We keep getting asked by cafés, small bakeries and pizza counters for an electric deck baking oven that stands on the counter and takes one standard 400 x 600 mm tray. They want top and bottom heat set separately, from 60 to 270 °C, off an ordinary 230 V, 16 A socket. Tins up to 170 mm tall go on the deck. They also want a higher place for browning dishes up to 70 mm tall. That one has to pull out at least 350 mm without dropping the dish. Allow 8 kg on each.

The cook works one-handed in a narrow aisle. The door must open with less than 35 N, stay open by itself, pull itself shut over the last part, and never reach more than 250 mm in front of the case as it swings. Leave 35 mm for fingers behind the handle, which a bare hand must be able to hold. People will lean on it, door open or shut, so allow 120 N at its middle. Keep the oven within 750 mm wide, 1,100 mm deep and 500 mm high over everything but the cord, and under 55 kg so two people can lift it. It lives with flour, steam and wet cloths. A fitter should reach the wiring from one side with hand tools. It has to pass IEC 60335-1 and 60335-2-36.

Plan on 2,000 a year. We have the usual catering-equipment shop: cutting, punching, folding, drawing, welding, machining and finishing. Outside suppliers do castings, extrusions, mouldings, springs, enamel, glass and electrical parts.

The designer's answer:

**1. What the tray and the cook ask for**

I design the deck and the upper shelf for 100 N each (8 kg is 78 N), and the handle for 150 N. The socket allows 16 A. Two 1,600 W heaters draw 3,200 / 230 = 13.9 A. With about 1.2 m² of chamber wall behind roughly 50 mm of wool, the loss at 270 °C is near 0.06 × 1.2 × 250 / 0.05 = 360 W, so most of the power is left for baking.

**2. Which edge of the tray goes in first**

Long edge first needs a chamber about 640 wide. Insulation, columns and controls take another 210, which makes 850 against the 750 allowed. Short edge first gives a chamber 440 wide and 705 deep, in a case 650 wide, and the depth limit has room for it. The mouth is 440 x 190.

**3. Controls beside the door**

A control strip over the door would sit in the steam each time the door opens. An 88 mm strip added there would also make the oven 535 high. The controls go on a wide right-hand column, with a 74 mm wiring bay behind them. A galvanised partition holds 57 mm of wool between bay and chamber. Air enters through 21 slots in the base and leaves by twelve louvres in the side panel. Block and fuse stand on the base, just behind the slots.

**4. A steel deck over its own heater**

A 15 mm stone deck would weigh about 10.5 kg, against 3.5 kg for folded steel, and take the oven from about 50 to 57 kg. I choose 1.2 mm stainless on folded skirts. With 100 N spread by a tray it sags about 3 mm, and the heater lies 12.8 mm below it. It stores less heat than stone, which is the price of the lower mass.

Each heater has its own thermostat, so the zones are independent. The heaters lie loose in open carriers at the far side so that they can grow.

**5. A shelf that draws out but stays in**

A wire rack lies on two folded runners, 88 mm below the top of the mouth. Its frame is 8 mm rod with fifteen 4 mm wires. At 400 mm of travel a cross bar meets a catch on each runner. The runners' lips hold the rear down, so the front dips about 14 mm when fully out, and about 9 mm more as the side rods bend under 8 kg spread evenly. Lifting the whole rack 7 mm frees it for cleaning.

**6. A door that pulls itself shut**

A side-hung door of this width would sweep about 470 mm into the aisle. A door that drops about an axis near its lower edge reaches 224 mm at most, handle included. Open, its inner face lies level with the deck, 161 mm above the counter, so a tray slides straight across. The handle then hangs 35 mm above the counter. Feet 30 mm tall would leave 20, which is tight for fingers if the counter runs on in front, so the feet are 45 mm tall.

A latch apart from the handle would need a second hand movement. Instead a tension spring at each side pulls on an 18 mm crank:

- Shut: 2 × 113 N × 16.4 mm = 3.7 N·m. That is 17 N at the handle, 214 mm above the axis, plus friction, and it presses the door on its seal.
- At 45°: the springs give 4.3 N·m against 3.4 from the door's weight, so the door draws itself shut.
- Open: 2.2 N·m against 4.5 from the door's weight of about 3.8 kg, so it stays down.

An 8 mm glass-braid seal is squeezed into a 6 mm gap. Slots in the hinge plates set the door 1 mm inward or 0.5 mm outward to suit it.

**7. A cook leaning on the door**

150 N at 214 mm, with the door's weight less the springs, makes 34.4 N·m. Two stops, 32 mm behind the axis, take 538 N each. The arm's tail, 16 x 3, sees 538 × 19.3 / 128 = 81 MPa, well under the yield of 304 stainless. The stops are M6 screws, so the open door can be levelled. The pivots run in bronze bushes 13.4 long.

Shut, the door gives way: the bar is 91 mm in front of the axis, so 120 N pressing down makes 10.9 N·m against the springs' 3.7. It needs a catch that leaning on the bar can't free, but a finger of the pulling hand can, within the 35 N.

**8. Keeping the heat off hands**

Wool is 70 mm thick at the left, 57 at the right, 49 above, 80 below and behind, and 41 in the door. The steel sheets would carry heat round it. Rows of slots in the door's top and the upper half of its ends leave 5 mm bridges every 66 mm, and the hot rim of the front frame hangs on three 30 mm bridges. The fascia's underside stops 2 mm short of that frame. The handle is a steel tube held in phenolic brackets. It stands 60 mm off the door, 49 mm off the door's cover and 40 mm in front of the fascia.

Even with its wool, the door's face would be hot to touch. A 0.8 mm stainless cover stands 10 mm in front of it on four spacers, open all round so that air rises behind it. The handle's brackets reach the door through two windows. The cover's lower edge lies 41 mm above the door's, and so passes 4 mm in front of the sill as the door drops.

**9. Safe in either socket**

A Schuko socket takes the plug either way round, so each knob's off position opens both poles. A separate two-pole cut-out acts at 360 °C if a thermostat sticks. The earth core has a loop of slack, so it is the last to come taut.

**Making it, at 2,000 a year**

- Case, liner, front frame, deck and door sheets: 430 stainless, 0.8 to 1.2 mm, laser-cut and folded. The back panel, partition and spring guard are galvanised steel. The volume doesn't carry press tools for sheets this large. Flanges lap where they are spot-welded.
- Side panel: turret-punched, with one louvre size for one tool.
- Hinge plates and arms: laser-cut from 3 mm 304. Bush seats are reamed.
- Pivots, pegs and bushes: turned. Handle tube: sawn and polished. Control plate: laser-cut and painted.
- Rack: wire and rod, resistance-welded where they cross.
- Brackets and knobs: moulded phenolic with draft. Feet: moulded rubber. Door springs: coiled to drawing.
- Bought: heaters, thermostats, cut-out, lamps, fuse, terminal block, gland, cord, seal, wool and fasteners.

**Assembly**

1. Fit nuts and spring anchors to the base and lay in the bottom wool.
2. Weld liner, runners, carriers, vent and front frame into one chamber, and lower it on.
3. Weld on columns, apron, fascia with its wool, rear posts and lower rails.
4. Fit the capillary glands, wool and partition, then the top cover.
5. Fit heaters, wool plugs, bulbs, deck, rack and seal.
6. Build the door, with its cover on before the handle, and both hinges on the bench. Push the hinges in through the open sides, bolt them up, hook on the springs and fit the guard.
7. Fit the controls, wire up and close the back.
8. Fit side panels and feet. Test earth, insulation, power and calibration.

**Check against the brief**

| Target | Verdict |
|---|---|
| 400 x 600 tray | Met: deck 434 x 698; 416 between the runners' lips |
| 170 mm tins, 70 mm dishes | Met: 190 through the mouth, but only with the rack taken out (90 under it); 88 above the rack |
| 350 mm pull-out | Travel met: 400; that the dish stays on the dipping rack is to be shown in its load test |
| 8 kg on each level | Met by calculation on the deck; rack to be load-tested drawn out |
| 60 to 270 °C, separate zones | Thermostats cover 50 to 300; evenness to be tested |
| 230 V, 16 A | Met: 13.9 A |
| Opening under 35 N | 17 N plus friction by calculation, without the catch; to be measured with it |
| Stays open, pulls itself shut | By calculation with the cover, without the catch; to be tested with both and with worn bushes, the springs pushing the catch home |
| 250 mm swing | Met: 224 |
| 35 mm finger room | Met: 40 |
| 120 N on the handle | Open: arm has margin at 150 N; whole door to be proof-loaded. Shut: missed without the catch |
| Handle held bare-handed | To be tested |
| Flour, steam and wet cloths | Not shown: the louvres open downward and the top's front seam is welded, but the knobs' spindles have no seals yet and the base slots can draw in flour; design seals and a washable filter for the slots, then try splashes and flour |
| 750 x 1,100 x 500 | Met: 660 x 959 x 447 |
| 55 kg | About 50 by estimate; to be weighed |
| Wiring from one side | Met: one panel, four screws; the cord's gland is tightened from the back, the thermostats' screws from the front |
| IEC 60335-1 and 60335-2-36 | To be tested |

Weak spots, all to be settled before release:

- The lowest 41 mm of the door's face stay bare and hot to touch, since a cover there would strike the sill. The sill must be lowered so that the cover can reach further down. How warm the cover itself gets is still to be measured.
- Beside the jambs, the first 23 mm of each side wall have only 16 mm of wool, and the hinge pockets leave 28. The heat that reaches the columns and the wiring there has to be worked out, and better insulation fitted if it is too much.
- There is no damper, so the seal takes the blow when the springs draw the door shut, as would a finger in the gap. I have to work out the closing speed, and add a damper if it can hurt a hand or spoil the seal.

**Next**

1. Design the catch, which the model that follows doesn't have yet. With 150 N pressing down on the bar it must hold about 10 N·m, or 45 N at the door's top. To be worked out are a hook that the springs can push home, a release within a finger's reach of the bar, and enough play for heat and flour.
2. Lower the sill and lengthen the door's cover. Repeat the spring sums with it and the catch, then measure the pull and the heat of the cover and of any strip left bare below it.
3. Hold the release until the catch, the seals and the filter are in and the weak spots above are settled.

design.py (build123d, millimetres) builds the pieces and their assembly, and ends with product, the parts list, where each made piece names the folder of its shop programs. Its other words: bodies: what moves as one, the first standing still; joins: how the copies of a body hold; joints: a tree, each at 0 in the pose drawn; after: joints that move first; holds_by: the pair that keeps a setting, or hand, or load; lifts_off: kept on by its weight, or free to be pulled out; flexible: thin and springy; stops: copies that meet at the end of a range; springs: their two ends; cables: drawn only; order: each copy with the way it comes from, and how far; show: about six seconds of the product at work; carries: the load of its use; yearly: how many are made in a year; spec: the ratings, loads, sizes and flows of such a product. Part 1 of 2:

FILE: design.py
"""Countertop single-deck electric oven, 230 V, 3.2 kW, with top and bottom heat."""
from math import cos, dist, radians, sin, tan

from build123d import *


X, Y, Z = (1, 0, 0), (0, 1, 0), (0, 0, 1)
LEFT, FRONT, DOWN = (-1, 0, 0), (0, -1, 0), (0, 0, -1)

# Sheet, bent at an inside radius of one thickness, and holes for the screws
SKIN, SHEET, PLATE = 0.8, 1, 3
SKIN_BEND, BEND = 2 * SKIN, 2 * SHEET
LAP, CORNER_GAP = 14, 0.2
CLEAR, SMALL_CLEAR, WIDE_CLEAR = 4.5, 3.4, 5.5  # the wide hole takes up the scatter of bends and welds
CLINCH_M3, CLINCH_M4, CLINCH_M6 = 4.2, 5.4, 8.7
BREAK_W, BREAK_L, BREAK_PITCH = 1.5, 61, 66

# Case: its sheets share one origin, on the floor under the left front corner
WIDTH, DEPTH, BOTTOM, TOP = 650, 850, 44, 446
MID_Z = (BOTTOM + TOP) / 2
FOOT_H, FOOT_TOP_D, FOOT_SOLE_D = 45, 46, 38  # tall enough to keep the open handle off the counter
FOOT_WEB, SPACER_D, SPACER_L = 9, 10, 8  # the screw squeezes the web down to the spacer
FOOT_X, FOOT_Y = 36, 40
FEET = [(x, y) for x in (FOOT_X, WIDTH - FOOT_X) for y in (FOOT_Y, DEPTH - FOOT_Y)]
BASE_Z, BASE_RIM = FOOT_H + SHEET, 65
JAMB_L, JAMB_R, SILL, LINTEL = 58, 534, 111, 365
MID_X = (JAMB_L + JAMB_R) / 2
JAMB_DEPTH, RAIL_GAP = 72, 0.5
OVERHANG, SKIRT_Z = 20, 411
SIDE_FRONT, SIDE_REAR = 35, 750
RAIL_H, RAIL_W, POST_W = 55, 12, 30
SIDE_L, SIDE_Y, PANEL_H = SIDE_REAR - SIDE_FRONT, (SIDE_FRONT + SIDE_REAR) / 2, 330
PANEL_LAP, PANEL_PITCH_Y, PANEL_PITCH_Z = 5, 600, 312
PANEL_ZS = (MID_Z - PANEL_PITCH_Z / 2, MID_Z + PANEL_PITCH_Z / 2)
PANEL_SCREWS = [(SIDE_Y + s * PANEL_PITCH_Y / 2, z) for z in PANEL_ZS for s in (-1, 1)]
LOUVRE_L, LOUVRE_W, LOUVRE_H = 130, 15, 5
LOUVRE_ROWS, LOUVRE_FIRST, LOUVRE_PITCH, LOUVRE_GROUP = 4, 35, 25, 205
LOUVRES = [(LOUVRE_GROUP * group, LOUVRE_FIRST + LOUVRE_PITCH * row) for group in (-1, 0, 1) for row in range(LOUVRE_ROWS)]

# Door and handle
DOOR_W, DOOR_BOTTOM, DOOR_TOP = 470, 124, 361
DOOR_L, DOOR_R = MID_X - DOOR_W / 2, MID_X + DOOR_W / 2
DOOR_T, DOOR_HEEL, DOOR_LAP = 44, 36, 7
SEAL_D, SEAL_GAP, SEAL_OUT, SEAL_HOLE = 8, 6, 4.5, 3  # the seal round the mouth, and the room in which the door squeezes it
FRAME_Y = DOOR_T + SEAL_GAP
BACKING_L, BACKING_H, BACKING_T, BACKING_Z = 456, 64, 2, 326  # behind the handle
BAR_D, BAR_Y, BAR_Z, HANDLE_L = 18, -69, 353, 274
BOSS_D, BOSS_L, SOCKET, WEB_T, WEB_R, WEB_ROOT, BRACKET_EDGE = 26, 18, 12, 7, 70, -18, 1.5
BAR_L = HANDLE_L - 2 * (BOSS_L - SOCKET)
BAR_SCREW_X, BAR_SCREW_SEAT, BAR_SCREW_SPOT, BAR_SCREW_HOLE = 12.5, 12, 6.5, 3.2  # behind each boss
BAR_PILOT, BAR_PILOTS = 2.3, [BAR_L / 2 + s * (HANDLE_L / 2 - BAR_SCREW_X) for s in (-1, 1)]
PAD_W, PAD_T, PAD_SEAT, PAD_BOTTOM, PAD_TOP = 23, 5, 0.2, -56, -8
PAD_HOLES = [(15, -48), (15, -15)]
HANDLE_SCREWS = [(MID_X + s * (HANDLE_L / 2 - x), BAR_Z + z) for s in (-1, 1) for x, z in PAD_HOLES]
COVER_GAP, COVER_LIP, COVER_SLOPE, COVER_BOTTOM, COVER_TOP = 10, 5, 6, 165, 357  # its lower edge passes in front of the sill
COVER_Y, COVER_WINDOW = -COVER_GAP - SKIN, 3  # its face, and the room round each bracket
COVER_SCREWS = [(MID_X + s * 195, z) for z in (336, 193) for s in (-1, 1)]  # the upper two reach the backing strip

# Hinge
PIVOT_Y, PIVOT_Z, PIVOT_D = 22, 139, 18
PIVOT_PLAY, END_PLAY, CUT_PLAY, LEAD_IN = 0.1, 0.2, 0.3, 0.5
SQUARE, SQUARE_PLAY, DOOR_SEAT, DOOR_PLAY, PIVOT_CONE = 13, 0.15, 7, 0.5, 3
PIVOT_FLATS = SQUARE - SQUARE_PLAY
BUSH_D, BUSH_TIGHT, BUSH_L, COLLAR_D, COLLAR_L = 22, 0.06, 13.4, 25, 10
CLIP_D, CLIP_T, CLIP_GROOVE = 12, 1.3, 1.35  # groove for a DIN 6799 E-clip
CLIP_AT = PLATE + BUSH_L + 2 * END_PLAY
CRANK_R, CRANK_ANGLE, TAIL_L, TAIL_W = 18, 52, 40, 16
CRANK = (CRANK_R * cos(radians(CRANK_ANGLE)), CRANK_R * sin(radians(CRANK_ANGLE)))
STOP, STOP_W, STOP_H, STOP_L, STOP_SCREW_L = (32, 28), 12, 8, 18, 35
STOP_REACH = COLLAR_L + END_PLAY + PLATE / 2
PEG_D, PEG_L, PEG_NECK, PEG_GROOVE, PEG_GROOVE_W, SPIGOT_D = 8, 15.5, 5, 12, 3, 6
ANCHOR_Y, ANCHOR_Z, ANCHOR_T = 370, 70, 2
SPRING_D, SPRING_WIRE, SPRING_COILS, SPRING_FREE = 18, 2.5, 90, 256
CHEEK_X = JAMB_L - SHEET - PLATE
ARM_X = CHEEK_X - COLLAR_L - END_PLAY - PLATE
SPRING_X = ARM_X - PEG_GROOVE
PIVOT_L = DOOR_L + SHEET - DOOR_PLAY - ARM_X + DOOR_SEAT
STUDS, STUD_D = [(32, -17), (-8, 42)], 5
SET_IN, SET_OUT = 1, 0.5
HINGE_STUDS = [(PIVOT_Y + y, PIVOT_Z + z) for y, z in STUDS]
POCKET_X, POCKET_Y, POCKET_ZS, POCKET_W = 47, 120, (87, 201), 28  # room for the hinge and its spring
PULLER_L, PULLER_TOP = 200, 135  # way over the left rail for the hook that draws the spring to its anchor
STOP_SCREWS = [(x, PIVOT_Y + STOP[0]) for x in (CHEEK_X - STOP_REACH, 2 * MID_X - CHEEK_X + STOP_REACH)]
HOOKS = [(PIVOT_Y + CRANK[0], PIVOT_Z + CRANK[1]), (ANCHOR_Y, ANCHOR_Z)]
HOOK_REACH = (PEG_NECK + SPRING_WIRE) / 2
SPRING_WAY = (Vector(0, *HOOKS[1]) - Vector(0, *HOOKS[0])).normalized()
SPRING_L = dist(*HOOKS) + 2 * HOOK_REACH
SPRING_STARTS = [Vector(x, *HOOKS[0]) - SPRING_WAY * HOOK_REACH for x in (SPRING_X, 2 * MID_X - SPRING_X)]

# Chamber
CHAMBER_W, FLOOR_Z, DECK_Z, MOUTH_TOP, ROOF_Z = 440, 127, 161, 351, 395
WALL_L, WALL_R = MID_X - CHAMBER_W / 2, MID_X + CHAMBER_W / 2
MOUTH_Z, FRAME_BRIDGE = (DECK_Z + MOUTH_TOP) / 2, 30
LINER_FRONT, LINER_REAR, CHAMBER_Y = FRAME_Y + SHEET, 770, 400
BACK_Y = LINER_REAR - LAP
SEAL_PITCH_X, SEAL_PITCH_Z, SEAL_BARB = 72, 62, 3  # the seal's clips stand all round the mouth, two at each corner
SEAL_HOOKS = [(x, MOUTH_Z + n * SEAL_PITCH_Z) for x in (WALL_L - SEAL_OUT, WALL_R + SEAL_OUT) for n in (-1.5, -0.5, 0.5, 1.5)]
SEAL_HOOKS += [(MID_X + n * SEAL_PITCH_X, z) for z in (DECK_Z - SEAL_OUT, MOUTH_TOP + SEAL_OUT) for n in range(-3, 4)]
VENT_D, VENT_L, VENT_Y, VENT_Z = 20, 105, BACK_Y - 3, 350
DECK_T, SIDE_PLAY, FINGER_D, FINGER_PITCH, FINGER_Y = 1.2, 3, 25, 200, 77
RUNNER_Z, RUNNER_W, RUNNER_LIP, RUNNER_H, RUNNER_L = 250, 18, 12, 22, 660
LIP_TAPER, CATCH_AT, CATCH_L, CATCH_RAMP, CATCH_H = 40, 10, 30, 12, 7.5
RACK_W, RACK_L, RACK_ROD, RACK_WIRE, RACK_WIRES, RACK_PITCH, RACK_BEND = 433, 680, 8, 4, 15, 44, 16
RACK_Y, RACK_Z = BACK_Y - RACK_L / 2, RUNNER_Z + SHEET + RACK_ROD / 2
RACK_TRAVEL, RACK_BAR, RACK_LIFT = 400, 6, 7  # the bar meets the runners' catches; lifted over them, the rack comes out
RACK_BAR_Y = RACK_Y - RUNNER_L / 2 + CATCH_AT + CATCH_L + RACK_TRAVEL + RACK_BAR / 2
HEATER_D, HEATER_PITCH, HEATER_ENDS, HEATER_BEND, HEATER_GAP = 8, 110, 60, 18, 16
HEATER_FAR, HEATER_NEAR, HEATER_RETURN, HEATER_STUB = 358, 82, 60, 74
HEATER_SEAL_T, SOCKET_WAY, WOOL_PLUG_L = 1, 30, 31
HEATER_NUT_L = 25  # long, so that a deep socket reaches it over the heater's terminal
HEATER_ZS = (ROOF_Z - HEATER_GAP, FLOOR_Z + HEATER_GAP)
HEATER_HOLES = [(CHAMBER_Y + s * HEATER_ENDS / 2, z) for z in HEATER_ZS for s in (-1, 1)]
BULB_D, BULB_L, HOLDER_T, HOLDER_L, HOLDER_BORE = 6, 120, 0.5, 60, 6.6
BULB_X = WALL_R - HOLDER_T - HOLDER_BORE / 2
BULBS = [(290, 350), (580, 141), (560, 350)]  # top heat, bottom heat, cut-out
CAPILLARY_LEAD, GROMMET_D = 35, 8
CAPILLARY_HOLES = [(y - BULB_L / 2 - CAPILLARY_LEAD, z) for y, z in BULBS]
WOOL_LEFT, WOOL_RIGHT = 70, 57
WOOL_FRONT, WOOL_REAR, WOOL_TOP = JAMB_DEPTH + 2, DEPTH - 6, TOP - 4

# Controls
DIAL_X, DIAL_Z, DIAL_W, DIAL_H = 595, 226, 88, 264
DIAL_PITCH_X, DIAL_PITCH_Z, LAMP_PITCH, LAMP_RISE = 72, 246, 46, 50
DIAL_SCREWS = [(DIAL_X + i * DIAL_PITCH_X / 2, DIAL_Z + j * DIAL_PITCH_Z / 2) for i in (-1, 1) for j in (-1, 1)]
KNOB_ZS, KNOB_D, KNOB_H, KNOB_Y = (255, 162), 47, 22, -2
KNOB_TURN, TICKS, TICK_R, INDEX_R, CAP_D, HUB_SETBACK = 270, 7, 14, 29, 8, 3
KNOB_SPRING_T, KNOB_SPRING_L = 0.3, 10
SHAFT_D, SHAFT_FLAT, SHAFT_L = 6, 4.6, 18  # standard 6 mm thermostat spindle
STAT_PITCH, STAT_DEPTH, STAT_TABS = 28, 40, (16, 12)  # standard thermostat fixing, 2 x M4
STAT_SCREWS = [(DIAL_X, z + s * STAT_PITCH / 2) for z in KNOB_ZS for s in (-1, 1)]
GREEN, RED = ([(DIAL_X + s * LAMP_PITCH / 2, z + LAMP_RISE) for z in KNOB_ZS] for s in (-1, 1))
LAMP_L, TAB_L = 28, 8

# Control bay and back
PARTITION_X = WALL_R + SHEET + WOOL_RIGHT
BAY_X, FLANGE_X = PARTITION_X + SHEET, PARTITION_X + 9
PARTITION_SCREWS = [(FLANGE_X, y) for y in (100, 450, 800)]
BACK_SCREWS = [(x, z) for x in (POST_W / 2, WIDTH - POST_W / 2, FLANGE_X) for z in PANEL_ZS]
GUARD_SCREWS, GUARD_TOP = [(100, 70), (150, 183), (400, 77)], POCKET_ZS[1] - 2
LOOM_YS, LOOM_Z, LOOM_D, LOOM_T, LOOM_EAR = (130, 290, 450), 235, 13, 0.8, 14
LOOM_SCREWS = [(y, LOOM_Z + LOOM_EAR) for y in LOOM_YS]
UNIT_X, BLOCK_Y, FUSE_Y, CUTOUT = 616, 700, 610, (540, 255)
UNIT_L, FUSE_L, UNIT_H, EAR, EAR_T, FUSE_TABS, CUTOUT_TABS = 36, 60, 30, 7, 3, 48, (20, 18)
CUTOUT_SCREWS = [(CUTOUT[0], CUTOUT[1] + s * (UNIT_L / 2 + EAR)) for s in (-1, 1)]
UNIT_SCREWS = [(UNIT_X, y + s * (length / 2 + EAR)) for y, length in ((BLOCK_Y, UNIT_L), (FUSE_Y, FUSE_L)) for s in (-1, 1)]
GLAND_X, GLAND_Z, EARTH, PLUG = 605, 125, (636, 738), (330, 960, 18.5)
INLET_Y, INLET_PITCH, INLETS = 340, 20, 21
NUT_T, LUG_T, LOCK_T, FOOT_WASHER_T, WASHER_T, GLAND_THREAD, STUFFING_L = 3.2, 0.8, 0.5, 1.6, 1, 9, 10


# Features that many pieces share

def block(xs, ys, zs, mode=Mode.ADD):
    """A box between two values on each axis."""
    with Locations((xs[0], ys[0], zs[0])):
        Box(xs[1] - xs[0], ys[1] - ys[0], zs[1] - zs[0], align=Align.MIN, mode=mode)


def rod(d, z0, z1, mode=Mode.ADD):
    """A cylinder on the z axis."""
    with Locations((0, 0, (z0 + z1) / 2)):
        Cylinder(d / 2, z1 - z0, mode=mode)


def facing(point, axis):
    """A place whose z points along the axis, with y upright where it can be."""
    return Plane(point, x_dir=X if axis[2] else Vector(Z).cross(Vector(axis)), z_dir=axis).location


def holes(d, axis, points, depth=4):
    with Locations([facing(point, axis) for point in points]):
        Hole(d / 2, depth)


def folded(axis, start, end, t, outside):
    """A folded strip along an axis; the corners of its outside run anticlockwise."""
    plane = {X: Plane.YZ, Y: Plane.XZ, Z: Plane.XY}[axis]
    corners = [Vector(corner) for corner in outside]
    legs = [(b - a).normalized() for a, b in zip(corners, corners[1:])]
    with BuildPart() as strip:
        with BuildSketch(Plane(Vector(axis) * start, plane.x_dir, plane.z_dir)):
            with BuildLine():
                at = corners[0]
                for corner, before, after in zip(corners[1:], legs, legs[1:]):
                    setback = 2 * t * tan(radians(before.get_angle(after)) / 2)
                    flat = Line(at, corner - before * setback)
                    at = RadiusArc(flat @ 1, corner + after * setback, -2 * t) @ 1
                Line(at, corners[-1])
                offset(amount=t, side=Side.LEFT)
            make_face()
        extrude(amount=end - start, dir=axis)
    return strip.part


def bay_openings(x, depth, socket_way, capillary_way):
    """Ways through to the liner: for a socket on the heaters' nuts, and for the capillaries."""
    holes(socket_way, X, [(x, y, z) for y, z in HEATER_HOLES], depth)
    holes(capillary_way, X, [(x, y, z) for y, z in CAPILLARY_HOLES], depth)


def heat_break(middle, along, through, count):
    """A row of slots through a sheet, between which only short bridges carry heat."""
    with Locations(Plane(middle, along, through)):
        with GridLocations(BREAK_PITCH, 0, count, 1):
            Box(BREAK_L, BREAK_W, 2 * BEND, mode=Mode.SUBTRACT)


def hinge_room(x0, x1):
    """The pocket in which a hinge is fitted and its spring works."""
    crank, anchor = (PIVOT_Y, HOOKS[0][1]), HOOKS[1]
    with BuildPart() as room:
        block((x0, x1), (0, POCKET_Y), POCKET_ZS)
        with BuildSketch(Plane.YZ.offset(x0)):
            SlotCenterPoint((Vector(crank) + Vector(anchor)) / 2, anchor, POCKET_W)
        extrude(amount=x1 - x0)
    return room.part


def jamb_holes(x):  # for the pivot with its clip, and the hinge's studs
    holes(BUSH_D + 4, X, [(x, PIVOT_Y, PIVOT_Z)])
    holes(STUD_D, X, [(x, y, z) for y, z in HINGE_STUDS])


def control_holes(screw_d):
    holes(10, Y, [(DIAL_X, 0, z) for z in KNOB_ZS])
    holes(10.5, Y, [(x, 0, z) for x, z in GREEN + RED])
    holes(CLEAR, Y, [(x, 0, z) for x, z in STAT_SCREWS])
    holes(screw_d, Y, [(x, 0, z) for x, z in DIAL_SCREWS])


# Case

def make_base():
    near, right, rear = SHEET, WIDTH - SHEET, DEPTH - SHEET
    with BuildPart() as base:
        add(folded(Y, near + BEND, rear - BEND, SHEET, [(near, BASE_RIM), (near, FOOT_H), (right, FOOT_H), (right, BASE_RIM)]))
        add(folded(X, JAMB_L + BEND, JAMB_R - BEND, SHEET, [(near, BASE_RIM), (near, FOOT_H), (LAP, FOOT_H)]))
        add(folded(X, near + BEND, right - BEND, SHEET, [(near + BEND, FOOT_H), (rear, FOOT_H), (rear, BASE_RIM)]))
        holes(CLINCH_M6, Z, [(x, y, BASE_Z) for x, y in FEET])
        holes(WIDE_CLEAR, Z, [(x, y, BASE_Z) for x, y in PARTITION_SCREWS])
        holes(CLINCH_M4, Z, [(x, y, BASE_Z) for x, y in UNIT_SCREWS])
        holes(4, Z, [(*EARTH, BASE_Z)])
        with BuildSketch(Plane((UNIT_X, INLET_Y, FOOT_H))):  # cooling air for the bay
            with GridLocations(0, INLET_PITCH, 1, INLETS):
                SlotOverall(40, 5)
        extrude(amount=SHEET, mode=Mode.SUBTRACT)
    return base.part


def make_left_column():
    with BuildPart() as column:
        add(folded(Z, BOTTOM, LINTEL, SHEET, [(0, SIDE_FRONT), (0, 0), (JAMB_L, 0), (JAMB_L, JAMB_DEPTH)]))
        block((JAMB_L - SHEET, JAMB_L), (SHEET + BEND, JAMB_DEPTH), (BOTTOM, BASE_Z), Mode.SUBTRACT)  # the jamb stands on the base
        jamb_holes(JAMB_L)
    return column.part


def make_right_column():
    with BuildPart() as column:
        add(folded(Z, BOTTOM, LINTEL, SHEET, [(JAMB_R, JAMB_DEPTH), (JAMB_R, 0), (WIDTH, 0), (WIDTH, SIDE_FRONT)]))
        block((JAMB_R, JAMB_R + SHEET), (SHEET + BEND, JAMB_DEPTH), (BOTTOM, BASE_Z), Mode.SUBTRACT)
        jamb_holes(JAMB_R)
        control_holes(CLINCH_M3)
    return column.part


def make_apron():
    with BuildPart() as apron:
        add(folded(X, JAMB_L, JAMB_R, SHEET, [(FRAME_Y, SILL), (0, SILL), (0, BOTTOM)]))
    return apron.part


def make_fascia():
    face, inset, soffit = -OVERHANG, SKIN + CORNER_GAP, FRAME_Y - 2  # the underside stops short of the hot frame
    with BuildPart() as fascia:
        add(folded(X, SKIN_BEND, WIDTH - SKIN_BEND, SKIN, [(SIDE_FRONT + LAP, TOP), (face, TOP), (face, LINTEL), (soffit, LINTEL)]))
        add(folded(Z, LINTEL + SKIN_BEND, TOP - SKIN_BEND, SKIN, [(0, SIDE_FRONT), (0, face), (WIDTH, face), (WIDTH, SIDE_FRONT)]))
        for x in (0, WIDTH - SKIN):  # the ends close the corners
            block((x, x + SKIN), (face + SKIN_BEND, SIDE_FRONT), (LINTEL + inset, TOP - inset))
        block((0, WIDTH), (face + SKIN_BEND, SIDE_FRONT), (TOP - SKIN, TOP))  # the top covers the ends
        for x in (0, WIDTH - LAP):  # room for the upper rails
            block((x, x + LAP), (SIDE_FRONT, SIDE_FRONT + LAP), (TOP - SKIN, TOP), Mode.SUBTRACT)
    return fascia.part


def make_side_rail():
    with BuildPart() as rail:
        add(folded(Y, RAIL_GAP - SIDE_L / 2, SIDE_L / 2 - RAIL_GAP, SHEET, [(0, RAIL_H), (0, 0), (RAIL_W, 0)]))
        holes(CLINCH_M4, X, [(0, s * PANEL_PITCH_Y / 2, PANEL_ZS[0] - BOTTOM) for s in (-1, 1)])
    return rail.part


def make_rear_post():
    with BuildPart() as post:
        add(folded(Z, BOTTOM - MID_Z, TOP - MID_Z, SHEET, [(POST_W, 0), (0, 0), (0, SIDE_REAR - DEPTH)]))
        holes(CLINCH_M4, Y, [(POST_W / 2, 0, z - MID_Z) for z in PANEL_ZS])
    return post.part


def make_top_cover():
    left, right, rear, top = -SKIN, WIDTH + SKIN, DEPTH + SKIN, TOP + SKIN
    with BuildPart() as cover:
        add(folded(Y, SIDE_FRONT, rear - SKIN_BEND, SKIN, [(right, SKIRT_Z), (right, top), (left, top), (left, SKIRT_Z)]))
        add(folded(X, left + SKIN_BEND, right - SKIN_BEND, SKIN, [(rear, SKIRT_Z), (rear, top), (SIDE_FRONT, top)]))
        for x in (left, WIDTH):  # the skirts close the corners
            block((x, x + SKIN), (SIDE_FRONT, DEPTH - CORNER_GAP), (SKIRT_Z, top - SKIN_BEND))
    return cover.part


def make_left_panel():
    with BuildPart() as panel:
        with BuildSketch():
            Rectangle(SIDE_L + 2 * PANEL_LAP, PANEL_H)
        extrude(amount=SKIN)
        with GridLocations(PANEL_PITCH_Y, PANEL_PITCH_Z, 2, 2):
            Hole(WIDE_CLEAR / 2)
    return panel.part

def make_service_panel():
    with BuildPart() as hood:  # with the straight ends that the louvre tool forms
        with BuildSketch(Plane.YZ):
            Polygon((-LOUVRE_W / 2, 0), (LOUVRE_W / 2, 0), (-LOUVRE_W / 2, LOUVRE_H), align=None)
        extrude(amount=LOUVRE_L / 2, both=True)
        with BuildSketch(Plane.XZ):
            Trapezoid(LOUVRE_L, LOUVRE_H, 45, align=(Align.CENTER, Align.MIN))
        extrude(amount=LOUVRE_W, both=True, mode=Mode.INTERSECT)
    blank = make_left_panel()
    with BuildPart() as panel:
        add(blank)
        with Locations([(x, y, SKIN) for x, y in LOUVRES]):
            add(hood.part)
        with Locations(LOUVRES):
            add(hood.part, mode=Mode.SUBTRACT)
    return panel.part


def make_back_panel():
    with BuildPart() as panel:
        with BuildSketch(facing((WIDTH / 2, DEPTH, (BOTTOM + SKIRT_Z) / 2), Y)):
            RectangleRounded(WIDTH - 2 * BEND, SKIRT_Z - BOTTOM - 1, 2)
        extrude(amount=SKIN)
        holes(WIDE_CLEAR, Y, [(x, DEPTH, z) for x, z in BACK_SCREWS])
        holes(20.5, Y, [(GLAND_X, DEPTH, GLAND_Z)])  # M20 cable gland
        holes(VENT_D + 5, Y, [(MID_X, DEPTH, VENT_Z)])
    return panel.part

def make_partition():
    toe, front = PARTITION_X + 16, WOOL_FRONT - SHEET
    window = hinge_room(PARTITION_X, BAY_X)
    with BuildPart() as wall:
        add(folded(Y, front + BEND, WOOL_REAR, SHEET, [(PARTITION_X, WOOL_TOP), (PARTITION_X, BASE_Z), (toe, BASE_Z)]))
        add(folded(Z, BASE_RIM + BEND, WOOL_TOP, SHEET, [(toe, DEPTH), (PARTITION_X, DEPTH), (PARTITION_X, front + BEND)]))
        add(window, mode=Mode.SUBTRACT)
        add(folded(Z, POCKET_ZS[1], WOOL_TOP, SHEET, [(JAMB_R + BEND, front), (BAY_X, front), (BAY_X, POCKET_Y)]))
        bay_openings(PARTITION_X, BEND, SOCKET_WAY + 1, GROMMET_D)
        holes(CLINCH_M4, X, [(PARTITION_X, y, z) for y, z in CUTOUT_SCREWS + GUARD_SCREWS + LOOM_SCREWS])
        holes(CLINCH_M4, Y, [(FLANGE_X, DEPTH, z) for z in PANEL_ZS])
        holes(CLINCH_M4, Z, [(x, y, BASE_Z) for x, y in PARTITION_SCREWS])
    return wall.part


def make_spring_guard():  # shuts the right hinge and its spring off from the wiring
    front, rear, bottom, face = 4, ANCHOR_Y + 42, BASE_Z + 6, BAY_X + SKIN
    top, eaves, roof_rear = GUARD_TOP, GUARD_TOP - SKIN_BEND, JAMB_DEPTH - 2
    with BuildPart() as guard:
        with BuildSketch(Plane.YZ.offset(BAY_X)):
            Polygon((front, bottom), (rear, bottom), (rear, 95), (170, top), (JAMB_DEPTH, top), (JAMB_DEPTH, eaves - SKIN_BEND),
                    (roof_rear, eaves - SKIN_BEND), (roof_rear, eaves), (front, eaves), align=None)
        extrude(amount=SKIN)
        add(folded(Y, front, roof_rear, SKIN, [(face, bottom), (face, top), (2 * MID_X - POCKET_X + 1, top)]))
        holes(WIDE_CLEAR, X, [(BAY_X, y, z) for y, z in GUARD_SCREWS])
    return guard.part


def make_foot():
    seat, grip = FOOT_H - FOOT_WEB, (SPACER_D - 0.3) / 2  # the screw's recess and the spacer's tight bore
    with BuildPart() as foot:
        with BuildSketch(Plane.XZ) as half:
            Polygon((11, 0), (FOOT_SOLE_D / 2, 0), (FOOT_TOP_D / 2, FOOT_H), (grip, FOOT_H), (grip, seat), (10, seat), align=None)
            fillet(half.vertices().group_by(Axis.Y)[0], 2.5)
        revolve(axis=Axis.Z)
    return foot.part


# Chamber

def make_front_frame():
    top, side, low, bridge = ROOF_Z + LAP, CHAMBER_W / 2 + 11, FLOOR_Z - 8, (FRAME_BRIDGE + BREAK_W) / 2
    with BuildPart() as frame:
        add(folded(Z, BASE_Z + BEND, top, SHEET, [(JAMB_L, JAMB_DEPTH), (JAMB_L, FRAME_Y), (JAMB_R, FRAME_Y), (JAMB_R, JAMB_DEPTH)]))
        add(folded(X, JAMB_L + BEND, JAMB_R - BEND, SHEET, [(FRAME_Y - 20, BASE_Z), (LINER_FRONT, BASE_Z), (LINER_FRONT, SILL)]))
        block((WALL_L, WALL_R), (FRAME_Y, LINER_FRONT), (DECK_Z, MOUTH_TOP), Mode.SUBTRACT)
        holes(SEAL_HOLE, Y, [(x, FRAME_Y, z) for x, z in SEAL_HOOKS])
        with BuildSketch(facing((MID_X, LINER_FRONT, 0), FRONT)):  # the hot rim hangs on three bridges, and grows freely from them
            for start, end in (((bridge, low), (side, low)), ((side, low), (side, MOUTH_Z - bridge)), ((side, MOUTH_Z + bridge), (side, top))):
                SlotCenterPoint((Vector(start) + Vector(end)) / 2, end, BREAK_W)
            mirror(about=Plane.YZ)
        extrude(amount=SHEET, mode=Mode.SUBTRACT)
    return frame.part


def make_liner_shell():
    left, right, under, rim = WALL_L - SHEET, WALL_R + SHEET, FLOOR_Z - SHEET, ROOF_Z + LAP
    with BuildPart() as shell:
        add(folded(Y, LINER_FRONT, LINER_REAR, SHEET, [(left, rim), (left, under), (right, under), (right, rim)]))
        holes(12.5, X, [(WALL_R, y, z) for y, z in HEATER_HOLES])
        holes(10.5, X, [(WALL_R, y, z) for y, z in CAPILLARY_HOLES])  # M10 stuffing glands
    return shell.part


def make_liner_roof():
    rim = ROOF_Z + LAP
    with BuildPart() as roof:
        add(folded(Y, LINER_FRONT, LINER_REAR, SHEET, [(WALL_L, rim), (WALL_L, ROOF_Z), (WALL_R, ROOF_Z), (WALL_R, rim)]))
    return roof.part


def make_liner_back():
    with BuildPart() as back:
        add(folded(Z, FLOOR_Z + BEND, ROOF_Z - BEND, SHEET, [(WALL_L, LINER_REAR), (WALL_L, BACK_Y), (WALL_R, BACK_Y), (WALL_R, LINER_REAR)]))
        add(folded(X, WALL_L + BEND, WALL_R - BEND, SHEET, [(LINER_REAR, ROOF_Z), (BACK_Y, ROOF_Z), (BACK_Y, FLOOR_Z), (LINER_REAR, FLOOR_Z)]))
        holes(VENT_D + CUT_PLAY, Y, [(MID_X, BACK_Y, VENT_Z)])
    return back.part


def make_liner_support():
    under = FLOOR_Z - SHEET
    with BuildPart() as support:  # a beam from the base's left rim to the partition
        add(folded(X, 2 * BEND, PARTITION_X - BEND, SHEET, [(LINER_REAR, under), (BACK_Y, under), (BACK_Y, BASE_Z), (LINER_REAR, BASE_Z)]))
    return support.part


def make_tube(d, bore, length):
    with BuildPart() as tube:
        rod(d, 0, length)
        Hole(bore / 2)
    return tube.part


def make_vent_tube():
    return make_tube(VENT_D, VENT_D - 2 * SHEET, VENT_L)


def make_rack_runner():
    front = -RUNNER_L / 2
    catch = front + CATCH_AT
    with BuildPart() as runner:
        add(folded(Y, front, -front, SHEET, [(RUNNER_LIP, RUNNER_H), (0, RUNNER_H), (0, 0), (RUNNER_W - BEND, 0)]))
        add(folded(Y, catch, catch + CATCH_L, SHEET, [(BEND, 0), (RUNNER_W, 0), (RUNNER_W, CATCH_H)]))
        with BuildSketch(Plane.YZ.offset(RUNNER_W - SHEET)):  # the rack rides over the catch on its way in
            Polygon((catch, BEND), (catch + CATCH_RAMP, CATCH_H), (catch, CATCH_H), align=None)
        extrude(amount=SHEET, mode=Mode.SUBTRACT)
        with BuildSketch(Plane.XY.offset(RUNNER_H - SHEET)):  # the lip leads a tray to the middle
            Polygon((BEND, front), (RUNNER_LIP, front), (RUNNER_LIP, front + LIP_TAPER), align=None)
        extrude(amount=SHEET, mode=Mode.SUBTRACT)
    return runner.part


def make_right_runner():
    return mirror(make_rack_runner(), Plane.YZ)


def make_heater_clip():
    with BuildPart() as clip:
        add(folded(X, -10, 15, SHEET, [(0, HEATER_GAP + 9), (0, 0), (LAP, 0)]))
        with BuildSketch(Plane.XZ):  # open to one side, so that the heater can grow
            SlotCenterPoint((-10, HEATER_GAP), (3, HEATER_GAP), HEATER_D + 2 * CUT_PLAY)
        extrude(amount=-SHEET, mode=Mode.SUBTRACT)
    return clip.part


def make_bulb_holder():
    r = HOLDER_BORE / 2
    with BuildPart() as holder:
        with BuildSketch(Plane.XZ):  # three quarters of a turn round the bulb, and a leg on the wall
            Circle(r + HOLDER_T)
            Circle(r, mode=Mode.SUBTRACT)
            Rectangle(HOLDER_BORE, HOLDER_BORE, align=Align.MIN, mode=Mode.SUBTRACT)
            with Locations((r, 0)):
                Rectangle(HOLDER_T, 18, align=Align.MIN)
        extrude(amount=HOLDER_L / 2, both=True)
    return holder.part


def make_deck_plate():
    left, right = WALL_L + SIDE_PLAY, WALL_R - SIDE_PLAY
    front, rear, bend = LINER_FRONT + SEAL_BARB + 1, BACK_Y - SIDE_PLAY, 2 * DECK_T
    with BuildPart() as deck:
        add(folded(Y, front + bend, rear - bend, DECK_T, [(right, FLOOR_Z), (right, DECK_Z), (left, DECK_Z), (left, FLOOR_Z)]))
        add(folded(X, left + bend, right - bend, DECK_T, [(rear, FLOOR_Z), (rear, DECK_Z), (front, DECK_Z), (front, FLOOR_Z)]))
        notch = (CHAMBER_Y - HEATER_ENDS, BULBS[1][0] + BULB_L / 2 + 10)  # over the heater's ends and the bulb
        block((right - DECK_T, right), notch, (FLOOR_Z, DECK_Z - 8), Mode.SUBTRACT)
        holes(FINGER_D, Z, [(MID_X + s * FINGER_PITCH / 2, FINGER_Y, DECK_Z) for s in (-1, 1)])  # to lift it out by
    return deck.part


def make_rack_frame():
    x, y = RACK_W / 2 - RACK_ROD / 2, RACK_L / 2 - RACK_ROD / 2
    with BuildPart() as frame:
        with BuildLine():
            FilletPolyline((CORNER_GAP, y), (x, y), (x, -y), (-x, -y), (-x, y), (-CORNER_GAP, y), radius=RACK_BEND)
        with BuildSketch(facing((CORNER_GAP, y, 0), X)):
            Circle(RACK_ROD / 2)
        sweep()
    return frame.part


def make_rack_wire():
    with BuildPart() as wire:
        Cylinder(RACK_WIRE / 2, RACK_W - 2)
        chamfer(wire.edges().filter_by(GeomType.CIRCLE), LEAD_IN)
    return wire.part


def make_rack_bar():
    with BuildPart() as bar:
        Cylinder(RACK_BAR / 2, RACK_W - 2 * RACK_ROD)
    return bar.part


def make_wool(xs, ys, zs):
    with BuildPart() as slab:
        block(xs, ys, zs)
    return slab.part


def make_back_wool():
    with BuildPart() as slab:
        block((WALL_L, WALL_R), (LINER_REAR, DEPTH), (BASE_RIM, WOOL_TOP))
        holes(VENT_D, Y, [(MID_X, LINER_REAR, VENT_Z)], VENT_L)
    return slab.part


def make_fascia_wool():
    zs = (LINTEL + SKIN, TOP - SKIN)
    with BuildPart() as slab:
        block((SKIN, WIDTH - SKIN), (BEND - OVERHANG, SIDE_FRONT), zs)
        block((JAMB_L, JAMB_R), (SIDE_FRONT, FRAME_Y), zs)
    return slab.part


def support_slot():
    block((0, PARTITION_X), (BACK_Y, LINER_REAR), (BASE_Z, FLOOR_Z - SHEET), Mode.SUBTRACT)


def make_left_wool():
    room = hinge_room(0, POCKET_X)
    with BuildPart() as slab:
        block((WALL_L - SHEET - WOOL_LEFT, WALL_L - SHEET), (WOOL_FRONT, WOOL_REAR), (BASE_Z, WOOL_TOP))
        add(room, mode=Mode.SUBTRACT)
        block((0, POCKET_X), (ANCHOR_Y - PULLER_L / 2, ANCHOR_Y + PULLER_L / 2), (BASE_Z, PULLER_TOP), Mode.SUBTRACT)
        support_slot()
        holes(16, Z, [(*FEET[1], BASE_Z)], 10)
    return slab.part


def make_right_wool():
    room = hinge_room(2 * MID_X - POCKET_X, PARTITION_X)
    with BuildPart() as slab:
        block((WALL_R + SHEET, PARTITION_X), (WOOL_FRONT, WOOL_REAR), (BASE_Z, WOOL_TOP))
        add(room, mode=Mode.SUBTRACT)
        block((JAMB_R, PARTITION_X), (ANCHOR_Y - 30, ANCHOR_Y + 30), (BASE_Z, ANCHOR_Z + 15), Mode.SUBTRACT)
        bay_openings(PARTITION_X, PARTITION_X - WALL_R, SOCKET_WAY, BULB_D + 1)
        holes(GROMMET_D + 4, X, [(PARTITION_X, y, z) for y, z in CAPILLARY_HOLES + CUTOUT_SCREWS + GUARD_SCREWS + LOOM_SCREWS], 5)
        holes(20, X, [(WALL_R, y, z) for y, z in CAPILLARY_HOLES], 9)
        support_slot()
    return slab.part


# Door

def make_door_skin():
    rim, inset = DOOR_T - BEND, SHEET + CORNER_GAP
    with BuildPart() as skin:
        add(folded(Z, DOOR_BOTTOM + BEND, DOOR_TOP - BEND, SHEET, [(DOOR_L, rim), (DOOR_L, 0), (DOOR_R, 0), (DOOR_R, rim)]))
        for x in (DOOR_L, DOOR_R - SHEET):  # the ends close the corners
            block((x, x + SHEET), (BEND, rim), (DOOR_BOTTOM + inset, DOOR_TOP - inset))
        chamfer(skin.edges().filter_by(Axis.X).group_by(Axis.Y)[-1].group_by(Axis.Z)[0], rim - DOOR_HEEL)
        add(folded(X, DOOR_L + BEND, DOOR_R - BEND, SHEET, [(rim, DOOR_TOP), (0, DOOR_TOP), (0, DOOR_BOTTOM), (DOOR_HEEL, DOOR_BOTTOM)]))
        holes(PIVOT_D + 1, X, [(x, PIVOT_Y, PIVOT_Z) for x in (DOOR_L, DOOR_R)])
        holes(WIDE_CLEAR, Y, [(x, 0, z) for x, z in HANDLE_SCREWS + COVER_SCREWS[:2]])
        holes(CLINCH_M4, Y, [(x, 0, z) for x, z in COVER_SCREWS[2:]])
        heat_break((MID_X, DOOR_T / 2, DOOR_TOP), X, Z, 7)  # in the top and the ends
        for x in (DOOR_L, DOOR_R):
            heat_break((x, DOOR_T / 2, DOOR_TOP - 5 - BREAK_PITCH), Z, X, 2)
    return skin.part


def make_door_liner():  # drawn from its upper edge; the lower one slopes to swing clear of the seal
    x, top = DOOR_W / 2 - SHEET, DOOR_TOP - SHEET
    heel, toe = PIVOT_Z - top, (DOOR_HEEL - DOOR_T, DOOR_BOTTOM + SHEET - top)
    with BuildPart() as liner:
        add(folded(X, BEND - x, x - BEND, SHEET, [toe, (0, heel), (0, 0), (-DOOR_LAP, 0)]))
        add(folded(Z, heel + BEND, -BEND, SHEET, [(x, -DOOR_LAP), (x, 0), (-x, 0), (-x, -DOOR_LAP)]))
    return liner.part


def make_backing_strip():
    with BuildPart() as strip:
        with BuildSketch(facing((MID_X, SHEET, BACKING_Z), Y)):
            RectangleRounded(BACKING_L, BACKING_H, 3)
        extrude(amount=BACKING_T)
        holes(CLINCH_M4, Y, [(x, SHEET, z) for x, z in HANDLE_SCREWS + COVER_SCREWS[:2]])
    return strip.part


def make_door_cover():  # keeps hands off the hot skin; air rises behind it, and crumbs slide off its lower lip
    lip, low = -COVER_LIP, COVER_BOTTOM + COVER_SLOPE
    with BuildPart() as cover:
        add(folded(X, DOOR_L + SKIN_BEND, DOOR_R - SKIN_BEND, SKIN, [(lip, COVER_TOP), (COVER_Y, COVER_TOP), (COVER_Y, low), (lip, COVER_BOTTOM)]))
        add(folded(Z, low + SKIN_BEND, COVER_TOP - SKIN_BEND, SKIN, [(DOOR_L, lip), (DOOR_L, COVER_Y), (DOOR_R, COVER_Y), (DOOR_R, lip)]))
        for x in (MID_X - HANDLE_L / 2, MID_X + HANDLE_L / 2 - PAD_W):  # windows for the handle's brackets
            block((x - COVER_WINDOW, x + PAD_W + COVER_WINDOW), (2 * COVER_Y, 0),
                  (BAR_Z + PAD_BOTTOM - COVER_WINDOW, BAR_Z + PAD_TOP + COVER_WINDOW), Mode.SUBTRACT)
        holes(WIDE_CLEAR, Y, [(x, COVER_Y, z) for x, z in COVER_SCREWS])
    return cover.part


def make_door_wool():
    with BuildPart() as slab:
        block((DOOR_L + SHEET + PLATE, DOOR_R - SHEET - PLATE), (SHEET, DOOR_T - BEND), (DOOR_BOTTOM + BEND, DOOR_TOP - 3))
        chamfer(slab.edges().filter_by(Axis.X).group_by(Axis.Y)[-1].sort_by(Axis.Z)[0], LAP)
        block((DOOR_L, DOOR_R), (0, SHEET + BACKING_T), (BACKING_Z - BACKING_H / 2, DOOR_TOP), Mode.SUBTRACT)
        holes(10, Y, [(x, 0, z) for x, z in HANDLE_SCREWS + COVER_SCREWS], 8)
        holes(PIVOT_D + 2, X, [(x, PIVOT_Y, PIVOT_Z) for x in (DOOR_L, DOOR_R)], 8)
    return slab.part


def make_door_plate(square=SQUARE):
    with BuildPart() as plate:
        with BuildSketch():
            with Locations((0, 22.5)):
                RectangleRounded(27, 72, 5)
            Rectangle(square, square, mode=Mode.SUBTRACT)
        extrude(amount=PLATE)
    return plate.part


def make_left_bracket():
    r, draft = BOSS_D / 2, 1
    with BuildPart() as boss:
        with BuildSketch(facing((0, BAR_Y, 0), X)):
            Circle(r)
        extrude(amount=BOSS_L, taper=draft)
        fillet(boss.edges().sort_by(Axis.X)[0], BRACKET_EDGE)
    with BuildPart() as bracket:
        with BuildSketch(Plane.YZ):  # the curved arm
            with BuildLine():
                belly = RadiusArc((-1, PAD_BOTTOM + 1), (BAR_Y - r + 1, -3), WEB_R)
                back = RadiusArc((-1, WEB_ROOT), (BAR_Y + r - 3, -3), WEB_R)
                Line(belly @ 0, back @ 0)
                Line(belly @ 1, back @ 1)
            make_face()
        extrude(amount=WEB_T, taper=draft)
        fillet(bracket.faces().sort_by(Axis.X)[0].edges().sort_by(SortBy.LENGTH)[-2:], BRACKET_EDGE)
        with BuildSketch(Plane.YZ.offset(BRACKET_EDGE)):  # the pad on the door
            with Locations((-PAD_T, PAD_BOTTOM)):
                Rectangle(2 * PAD_T, PAD_TOP - PAD_BOTTOM, align=Align.MIN)
        extrude(amount=PAD_W - BRACKET_EDGE, taper=draft)
        add(boss.part)
        with BuildSketch(facing((BOSS_L, BAR_Y, 0), LEFT)):  # the bar's socket
            Circle(BAR_D / 2 + 0.3)
        extrude(amount=SOCKET, taper=draft, mode=Mode.SUBTRACT)
        with Locations(facing((BAR_SCREW_X, BAR_Y + BAR_SCREW_SEAT, 0), Y)):  # a screw draws the bar tight in it
            rod(BAR_SCREW_SPOT, 0, 2, Mode.SUBTRACT)
            rod(BAR_SCREW_HOLE, -4, 0, Mode.SUBTRACT)
        split(bisect_by=Plane.XZ)
        holes(WIDE_CLEAR, Y, [(x, 0, z) for x, z in PAD_HOLES], PAD_T)
    return bracket.part


def make_right_bracket():
    return mirror(make_left_bracket(), Plane.YZ)


def make_handle_bar():
    tube = make_tube(BAR_D, BAR_D - 2 * SHEET, BAR_L)
    with BuildPart() as bar:
        add(tube)
        holes(BAR_PILOT, X, [(BAR_D / 2, 0, z) for z in BAR_PILOTS], 2)
    return bar.part

# Hinge

def make_hinge_plate():
    with BuildPart() as plate:
        with BuildSketch():
            with Locations((13, 13)):
                RectangleRounded(60, 80, 3)
            with Locations(STOP):
                Rectangle(STOP_W + CUT_PLAY, STOP_H + CUT_PLAY, mode=Mode.SUBTRACT)
            with Locations([(y + (SET_OUT - SET_IN) / 2, z) for y, z in STUDS]):
                SlotOverall(STUD_D + SET_IN + SET_OUT, WIDE_CLEAR, mode=Mode.SUBTRACT)
        extrude(amount=PLATE)
        Hole(BUSH_D / 2)
    return plate.part


def make_bush():
    with BuildPart() as bush:
        rod(COLLAR_D, 0, COLLAR_L)
        rod(BUSH_D + BUSH_TIGHT, COLLAR_L, BUSH_L)
        chamfer(bush.edges().sort_by(Axis.Z)[-1], LEAD_IN)
        Hole(PIVOT_D / 2)
    return bush.part


def make_pivot():
    with BuildPart() as pivot:
        rod(PIVOT_D - PIVOT_PLAY, 0, PIVOT_L)
        chamfer(pivot.edges().sort_by(Axis.Z)[-1], PIVOT_CONE)  # finds the door's square
        rod(PIVOT_D, CLIP_AT, CLIP_AT + CLIP_GROOVE, Mode.SUBTRACT)
        rod(CLIP_D, CLIP_AT, CLIP_AT + CLIP_GROOVE)
        for z, length in ((0, PLATE), (PIVOT_L - DOOR_SEAT, DOOR_SEAT)):  # a square for the arm and one for the door
            with BuildSketch(Plane.XY.offset(z)):
                Circle(PIVOT_D)
                Rectangle(PIVOT_FLATS, PIVOT_FLATS, mode=Mode.SUBTRACT)
            extrude(amount=length, mode=Mode.SUBTRACT)
    return pivot.part


def make_door_arm():
    with BuildPart() as arm:
        with BuildSketch():
            Circle(15)
            SlotCenterPoint((CRANK[0] / 2, CRANK[1] / 2), CRANK, 12)
            RectangleRounded(TAIL_W, TAIL_L, 3, align=(Align.CENTER, Align.MAX))
            Rectangle(PIVOT_FLATS + CUT_PLAY, PIVOT_FLATS + CUT_PLAY, mode=Mode.SUBTRACT)
        extrude(amount=PLATE)
        with Locations(CRANK):
            Hole(SPIGOT_D / 2)
    return arm.part


def make_stop_block():
    with BuildPart() as stop:
        block((-STOP_W / 2, STOP_W / 2), (-STOP_H / 2, STOP_H / 2), (-PLATE, STOP_L))
        holes(6, Y, [(0, 0, STOP_REACH)], STOP_H)  # M6
    return stop.part


def make_spring_peg():
    with BuildPart() as peg:
        rod(PEG_D, 0, PEG_GROOVE - PEG_GROOVE_W / 2)
        rod(PEG_NECK, 0, PEG_L)
        rod(PEG_D, PEG_GROOVE + PEG_GROOVE_W / 2, PEG_L)
        rod(SPIGOT_D - CUT_PLAY, -PLATE, 0)
        chamfer(peg.edges().sort_by(Axis.Z)[0], LEAD_IN)
    return peg.part

def make_spring_anchor():
    height = ANCHOR_Z - BASE_Z
    with BuildPart() as anchor:
        add(folded(Y, -25, 25, ANCHOR_T, [(-ANCHOR_T, height + 10), (-ANCHOR_T, 0), (16, 0)]))
        holes(SPIGOT_D, X, [(0, 0, height)])
    return anchor.part


def make_door_spring():
    return make_tube(SPRING_D, SPRING_D - 2 * SPRING_WIRE, SPRING_L)


# Controls

def make_control_plate():
    with BuildPart() as plate:
        with BuildSketch(facing((DIAL_X, 0, DIAL_Z), FRONT)):
            RectangleRounded(DIAL_W, DIAL_H, 2)
        extrude(amount=SHEET)
        control_holes(SMALL_CLEAR)
        holes(3, Y, [(DIAL_X, 0, z + INDEX_R) for z in KNOB_ZS])  # the dot that each knob is read against
    return plate.part


def shaft_section(play):
    Circle((SHAFT_D + play) / 2)
    split(bisect_by=Plane.XZ.offset(SHAFT_D / 2 - SHAFT_FLAT - play / 2))


def make_knob():
    r, seat = KNOB_D / 2, SHAFT_L + KNOB_Y
    with BuildPart() as knob:
        with BuildSketch(Plane.XZ) as half:  # skirt, grip and face, cored out round the hub
            Polygon((0, HUB_SETBACK), (6.5, HUB_SETBACK), (7, KNOB_H - 4), (r - 6, KNOB_H - 4), (r - 3.5, 0), (r, 0), (r - 0.5, 8),
                    (r - 2, 9), (r - 2.5, KNOB_H), (0, KNOB_H), align=None)
            fillet(half.vertices().group_by(Axis.Y)[-1].sort_by(Axis.X)[-1], 2)
        revolve(axis=Axis.Z)
        with BuildSketch(Plane.XY.offset(HUB_SETBACK)):  # for the spring that grips the flatted spindle
            shaft_section(2 * KNOB_SPRING_T + CUT_PLAY)
        extrude(amount=seat - HUB_SETBACK, taper=0.55, mode=Mode.SUBTRACT)
        rod(CAP_D + CUT_PLAY, KNOB_H - SKIN, KNOB_H, Mode.SUBTRACT)
        with BuildSketch(Plane.XY.offset(KNOB_H)):  # off, and 50 to 300 C
            with PolarLocations(TICK_R, TICKS, 90 - KNOB_TURN / 2, KNOB_TURN, endpoint=True):
                Rectangle(7, 1.2)
        extrude(amount=-0.5, mode=Mode.SUBTRACT)
    return knob.part


def make_knob_cap():
    with BuildPart() as cap:
        rod(CAP_D, 0, SKIN)
    return cap.part


# Bought parts

def tabs(pitches, counts, z0, z1):
    """A field of 6.3 mm push-on tabs."""
    with GridLocations(*pitches, *counts):
        block((-0.4, 0.4), (-3.15, 3.15), (z0, z1))


def make_door_seal():  # as it is before the door squeezes it
    x, low, high, y = CHAMBER_W / 2 + SEAL_OUT, DECK_Z - SEAL_OUT, MOUTH_TOP + SEAL_OUT, FRAME_Y - SEAL_D / 2
    with BuildPart() as seal:
        with BuildLine():
            FilletPolyline([(MID_X + s * x, y, z) for s, z in ((-1, low), (1, low), (1, high), (-1, high))], radius=6, close=True)
        with BuildSketch(facing((MID_X, y, low), X)):
            Circle(SEAL_D / 2)
        sweep()
        with Locations([facing((x, LINER_FRONT, z), Y) for x, z in SEAL_HOOKS]):  # its spring clips
            rod(SEAL_HOLE - 0.2, -SHEET - 2, 0)
            Cone(SEAL_HOLE / 2 + 0.4, 0.8, SEAL_BARB, align=(Align.CENTER, Align.CENTER, Align.MIN))
    return seal.part


def make_heater():
    half = [(HEATER_STUB - 12, HEATER_ENDS / 2), (-HEATER_RETURN, HEATER_ENDS / 2)]
    half += [(-x, n * HEATER_PITCH) for x, n in ((HEATER_RETURN, 2.5), (HEATER_FAR, 2.5), (HEATER_FAR, 1.5),
                                                 (HEATER_NEAR, 1.5), (HEATER_NEAR, 0.5), (HEATER_FAR, 0.5))]
    with BuildPart() as heater:
        with BuildLine():
            FilletPolyline(half + [(x, -y) for x, y in reversed(half)], radius=HEATER_BEND)
        with BuildSketch(facing((*half[0], 0), X)):
            Circle(HEATER_D / 2)
        sweep()
        with Locations([facing((0, s * HEATER_ENDS / 2, 0), X) for s in (-1, 1)]):
            rod(17, -HEATER_SEAL_T - 2.5, -HEATER_SEAL_T)
            rod(12, -HEATER_SEAL_T, 12)  # M12 x 1 bush
            rod(4, 0, HEATER_STUB)  # M4 terminal
            rod(7.5, HEATER_STUB - 10, HEATER_STUB - 4)  # its two nuts
    return heater.part


def make_thermostat():
    with BuildPart() as body:
        block((-17, 17), (-22, 22), (-STAT_DEPTH, 0))
        tabs(STAT_TABS, (2, 3), -STAT_DEPTH - TAB_L, -STAT_DEPTH)  # supply, switched supply, control contact
        Hole(SHAFT_D / 2 + 0.05, 10)
        with GridLocations(0, STAT_PITCH, 1, 2):
            Hole(2, 8)
    return body.part


def make_thermostat_shaft():
    with BuildPart() as shaft:
        rod(SHAFT_D, -10, 4)
        with BuildSketch():
            shaft_section(0)
        extrude(amount=SHAFT_L)
    return shaft.part


def make_knob_spring():  # a sleeve whose tongue, drawn free, presses on the spindle's flat
    flat = SHAFT_FLAT - SHAFT_D / 2
    with BuildPart() as spring:
        with BuildSketch():
            shaft_section(2 * KNOB_SPRING_T)
        extrude(amount=KNOB_SPRING_L)
        with BuildSketch():
            shaft_section(0.04)
        extrude(amount=KNOB_SPRING_L, mode=Mode.SUBTRACT)
        block((-1.5, 1.5), (flat - 0.15, flat + 0.1), (3, KNOB_SPRING_L - 3))
    return spring.part


def make_bulb():
    with BuildPart() as bulb:
        Cylinder(BULB_D / 2, BULB_L)
        chamfer(bulb.edges().filter_by(GeomType.CIRCLE), 1.5)
    return bulb.part


def make_stuffing_gland():  # closed on its capillary; opened, it passes the bulb
    with BuildPart() as gland:
        with BuildSketch():
            RegularPolygon(6.5, 6, major_radius=False)
        extrude(amount=STUFFING_L)
        rod(10, -8, 0)
        Hole(0.6)
    return gland.part


def eared_body(width, length, height):
    block((-width / 2, width / 2), (-length / 2, length / 2), (0, height))
    block((-7, 7), (-length / 2 - EAR - 6, length / 2 + EAR + 6), (0, EAR_T))
    with GridLocations(0, length + 2 * EAR, 1, 2):
        Hole(CLEAR / 2)


def make_cutout():
    with BuildPart() as body:
        eared_body(30, UNIT_L, UNIT_H)
        tabs(CUTOUT_TABS, (2, 2), UNIT_H, UNIT_H + TAB_L)
        rod(6, UNIT_H, UNIT_H + 4)  # reset button
    return body.part


def make_fuse_holder():
    with BuildPart() as body:
        eared_body(24, FUSE_L, UNIT_H)
        tabs((0, FUSE_TABS), (1, 2), UNIT_H, UNIT_H + TAB_L)
        block((-7, 7), (-19, 19), (UNIT_H, UNIT_H + 6))  # pull-out carrier
    return body.part


def make_terminal_block():
    with BuildPart() as body:
        eared_body(30, UNIT_L, 22)
        with GridLocations(16, 18, 2, 2):  # wells of the clamping screws
            rod(7, 17, 22, Mode.SUBTRACT)
    return body.part


def make_loom_clip():
    r = LOOM_D / 2 + LOOM_T
    with BuildPart() as clip:
        block((-6, 6), (0, LOOM_EAR + 6), (0, 2 * LOOM_T))
        with Locations(facing((0, 0, r), X)):
            Cylinder(r, 12)
            Hole(LOOM_D / 2)
        holes(CLEAR, Z, [(0, LOOM_EAR, 0)])
    return clip.part


def make_lamp():
    with BuildPart() as lamp:
        rod(13, 0, 6)
        fillet(lamp.edges().sort_by(Axis.Z)[-1], 4)
        rod(10, -LAMP_L, 0)
        tabs((5, 0), (2, 1), -LAMP_L - TAB_L, -LAMP_L)
    return lamp.part


def make_gland():
    with BuildPart() as gland:
        with BuildSketch():
            RegularPolygon(12, 6, major_radius=False)
        extrude(amount=5)
        rod(23, 5, 26)
        fillet(gland.edges().sort_by(Axis.Z)[-1], 4)
        rod(20, -GLAND_THREAD, 0)
        Hole(5)
    return gland.part


def make_grommet():
    with BuildPart() as grommet:
        rod(GROMMET_D, 0, SHEET)
        for z in (-1.5, SHEET):
            rod(GROMMET_D + 3, z, z + 1.5)
        Hole(0.5)  # closes on the 1.2 capillary
    return grommet.part


def make_plug():  # CEE 7/7
    with BuildPart() as plug:
        rod(37, 0, 30)
        rod(16, -25, 0)
        with GridLocations(19, 0, 2, 1):
            rod(4.8, 30, 49)
    return plug.part


def make_earth_lug():
    with BuildPart() as lug:
        rod(8, 0, LUG_T)
        block((-2, 2), (0, 10), (0, LUG_T))
        block((-2, 2), (10, 16), (0, 4))
        Hole(2.15)
    return lug.part


def make_stud(d):  # flush-head clinch stud
    with BuildPart() as stud:
        rod(d, 0, 12)
    return stud.part
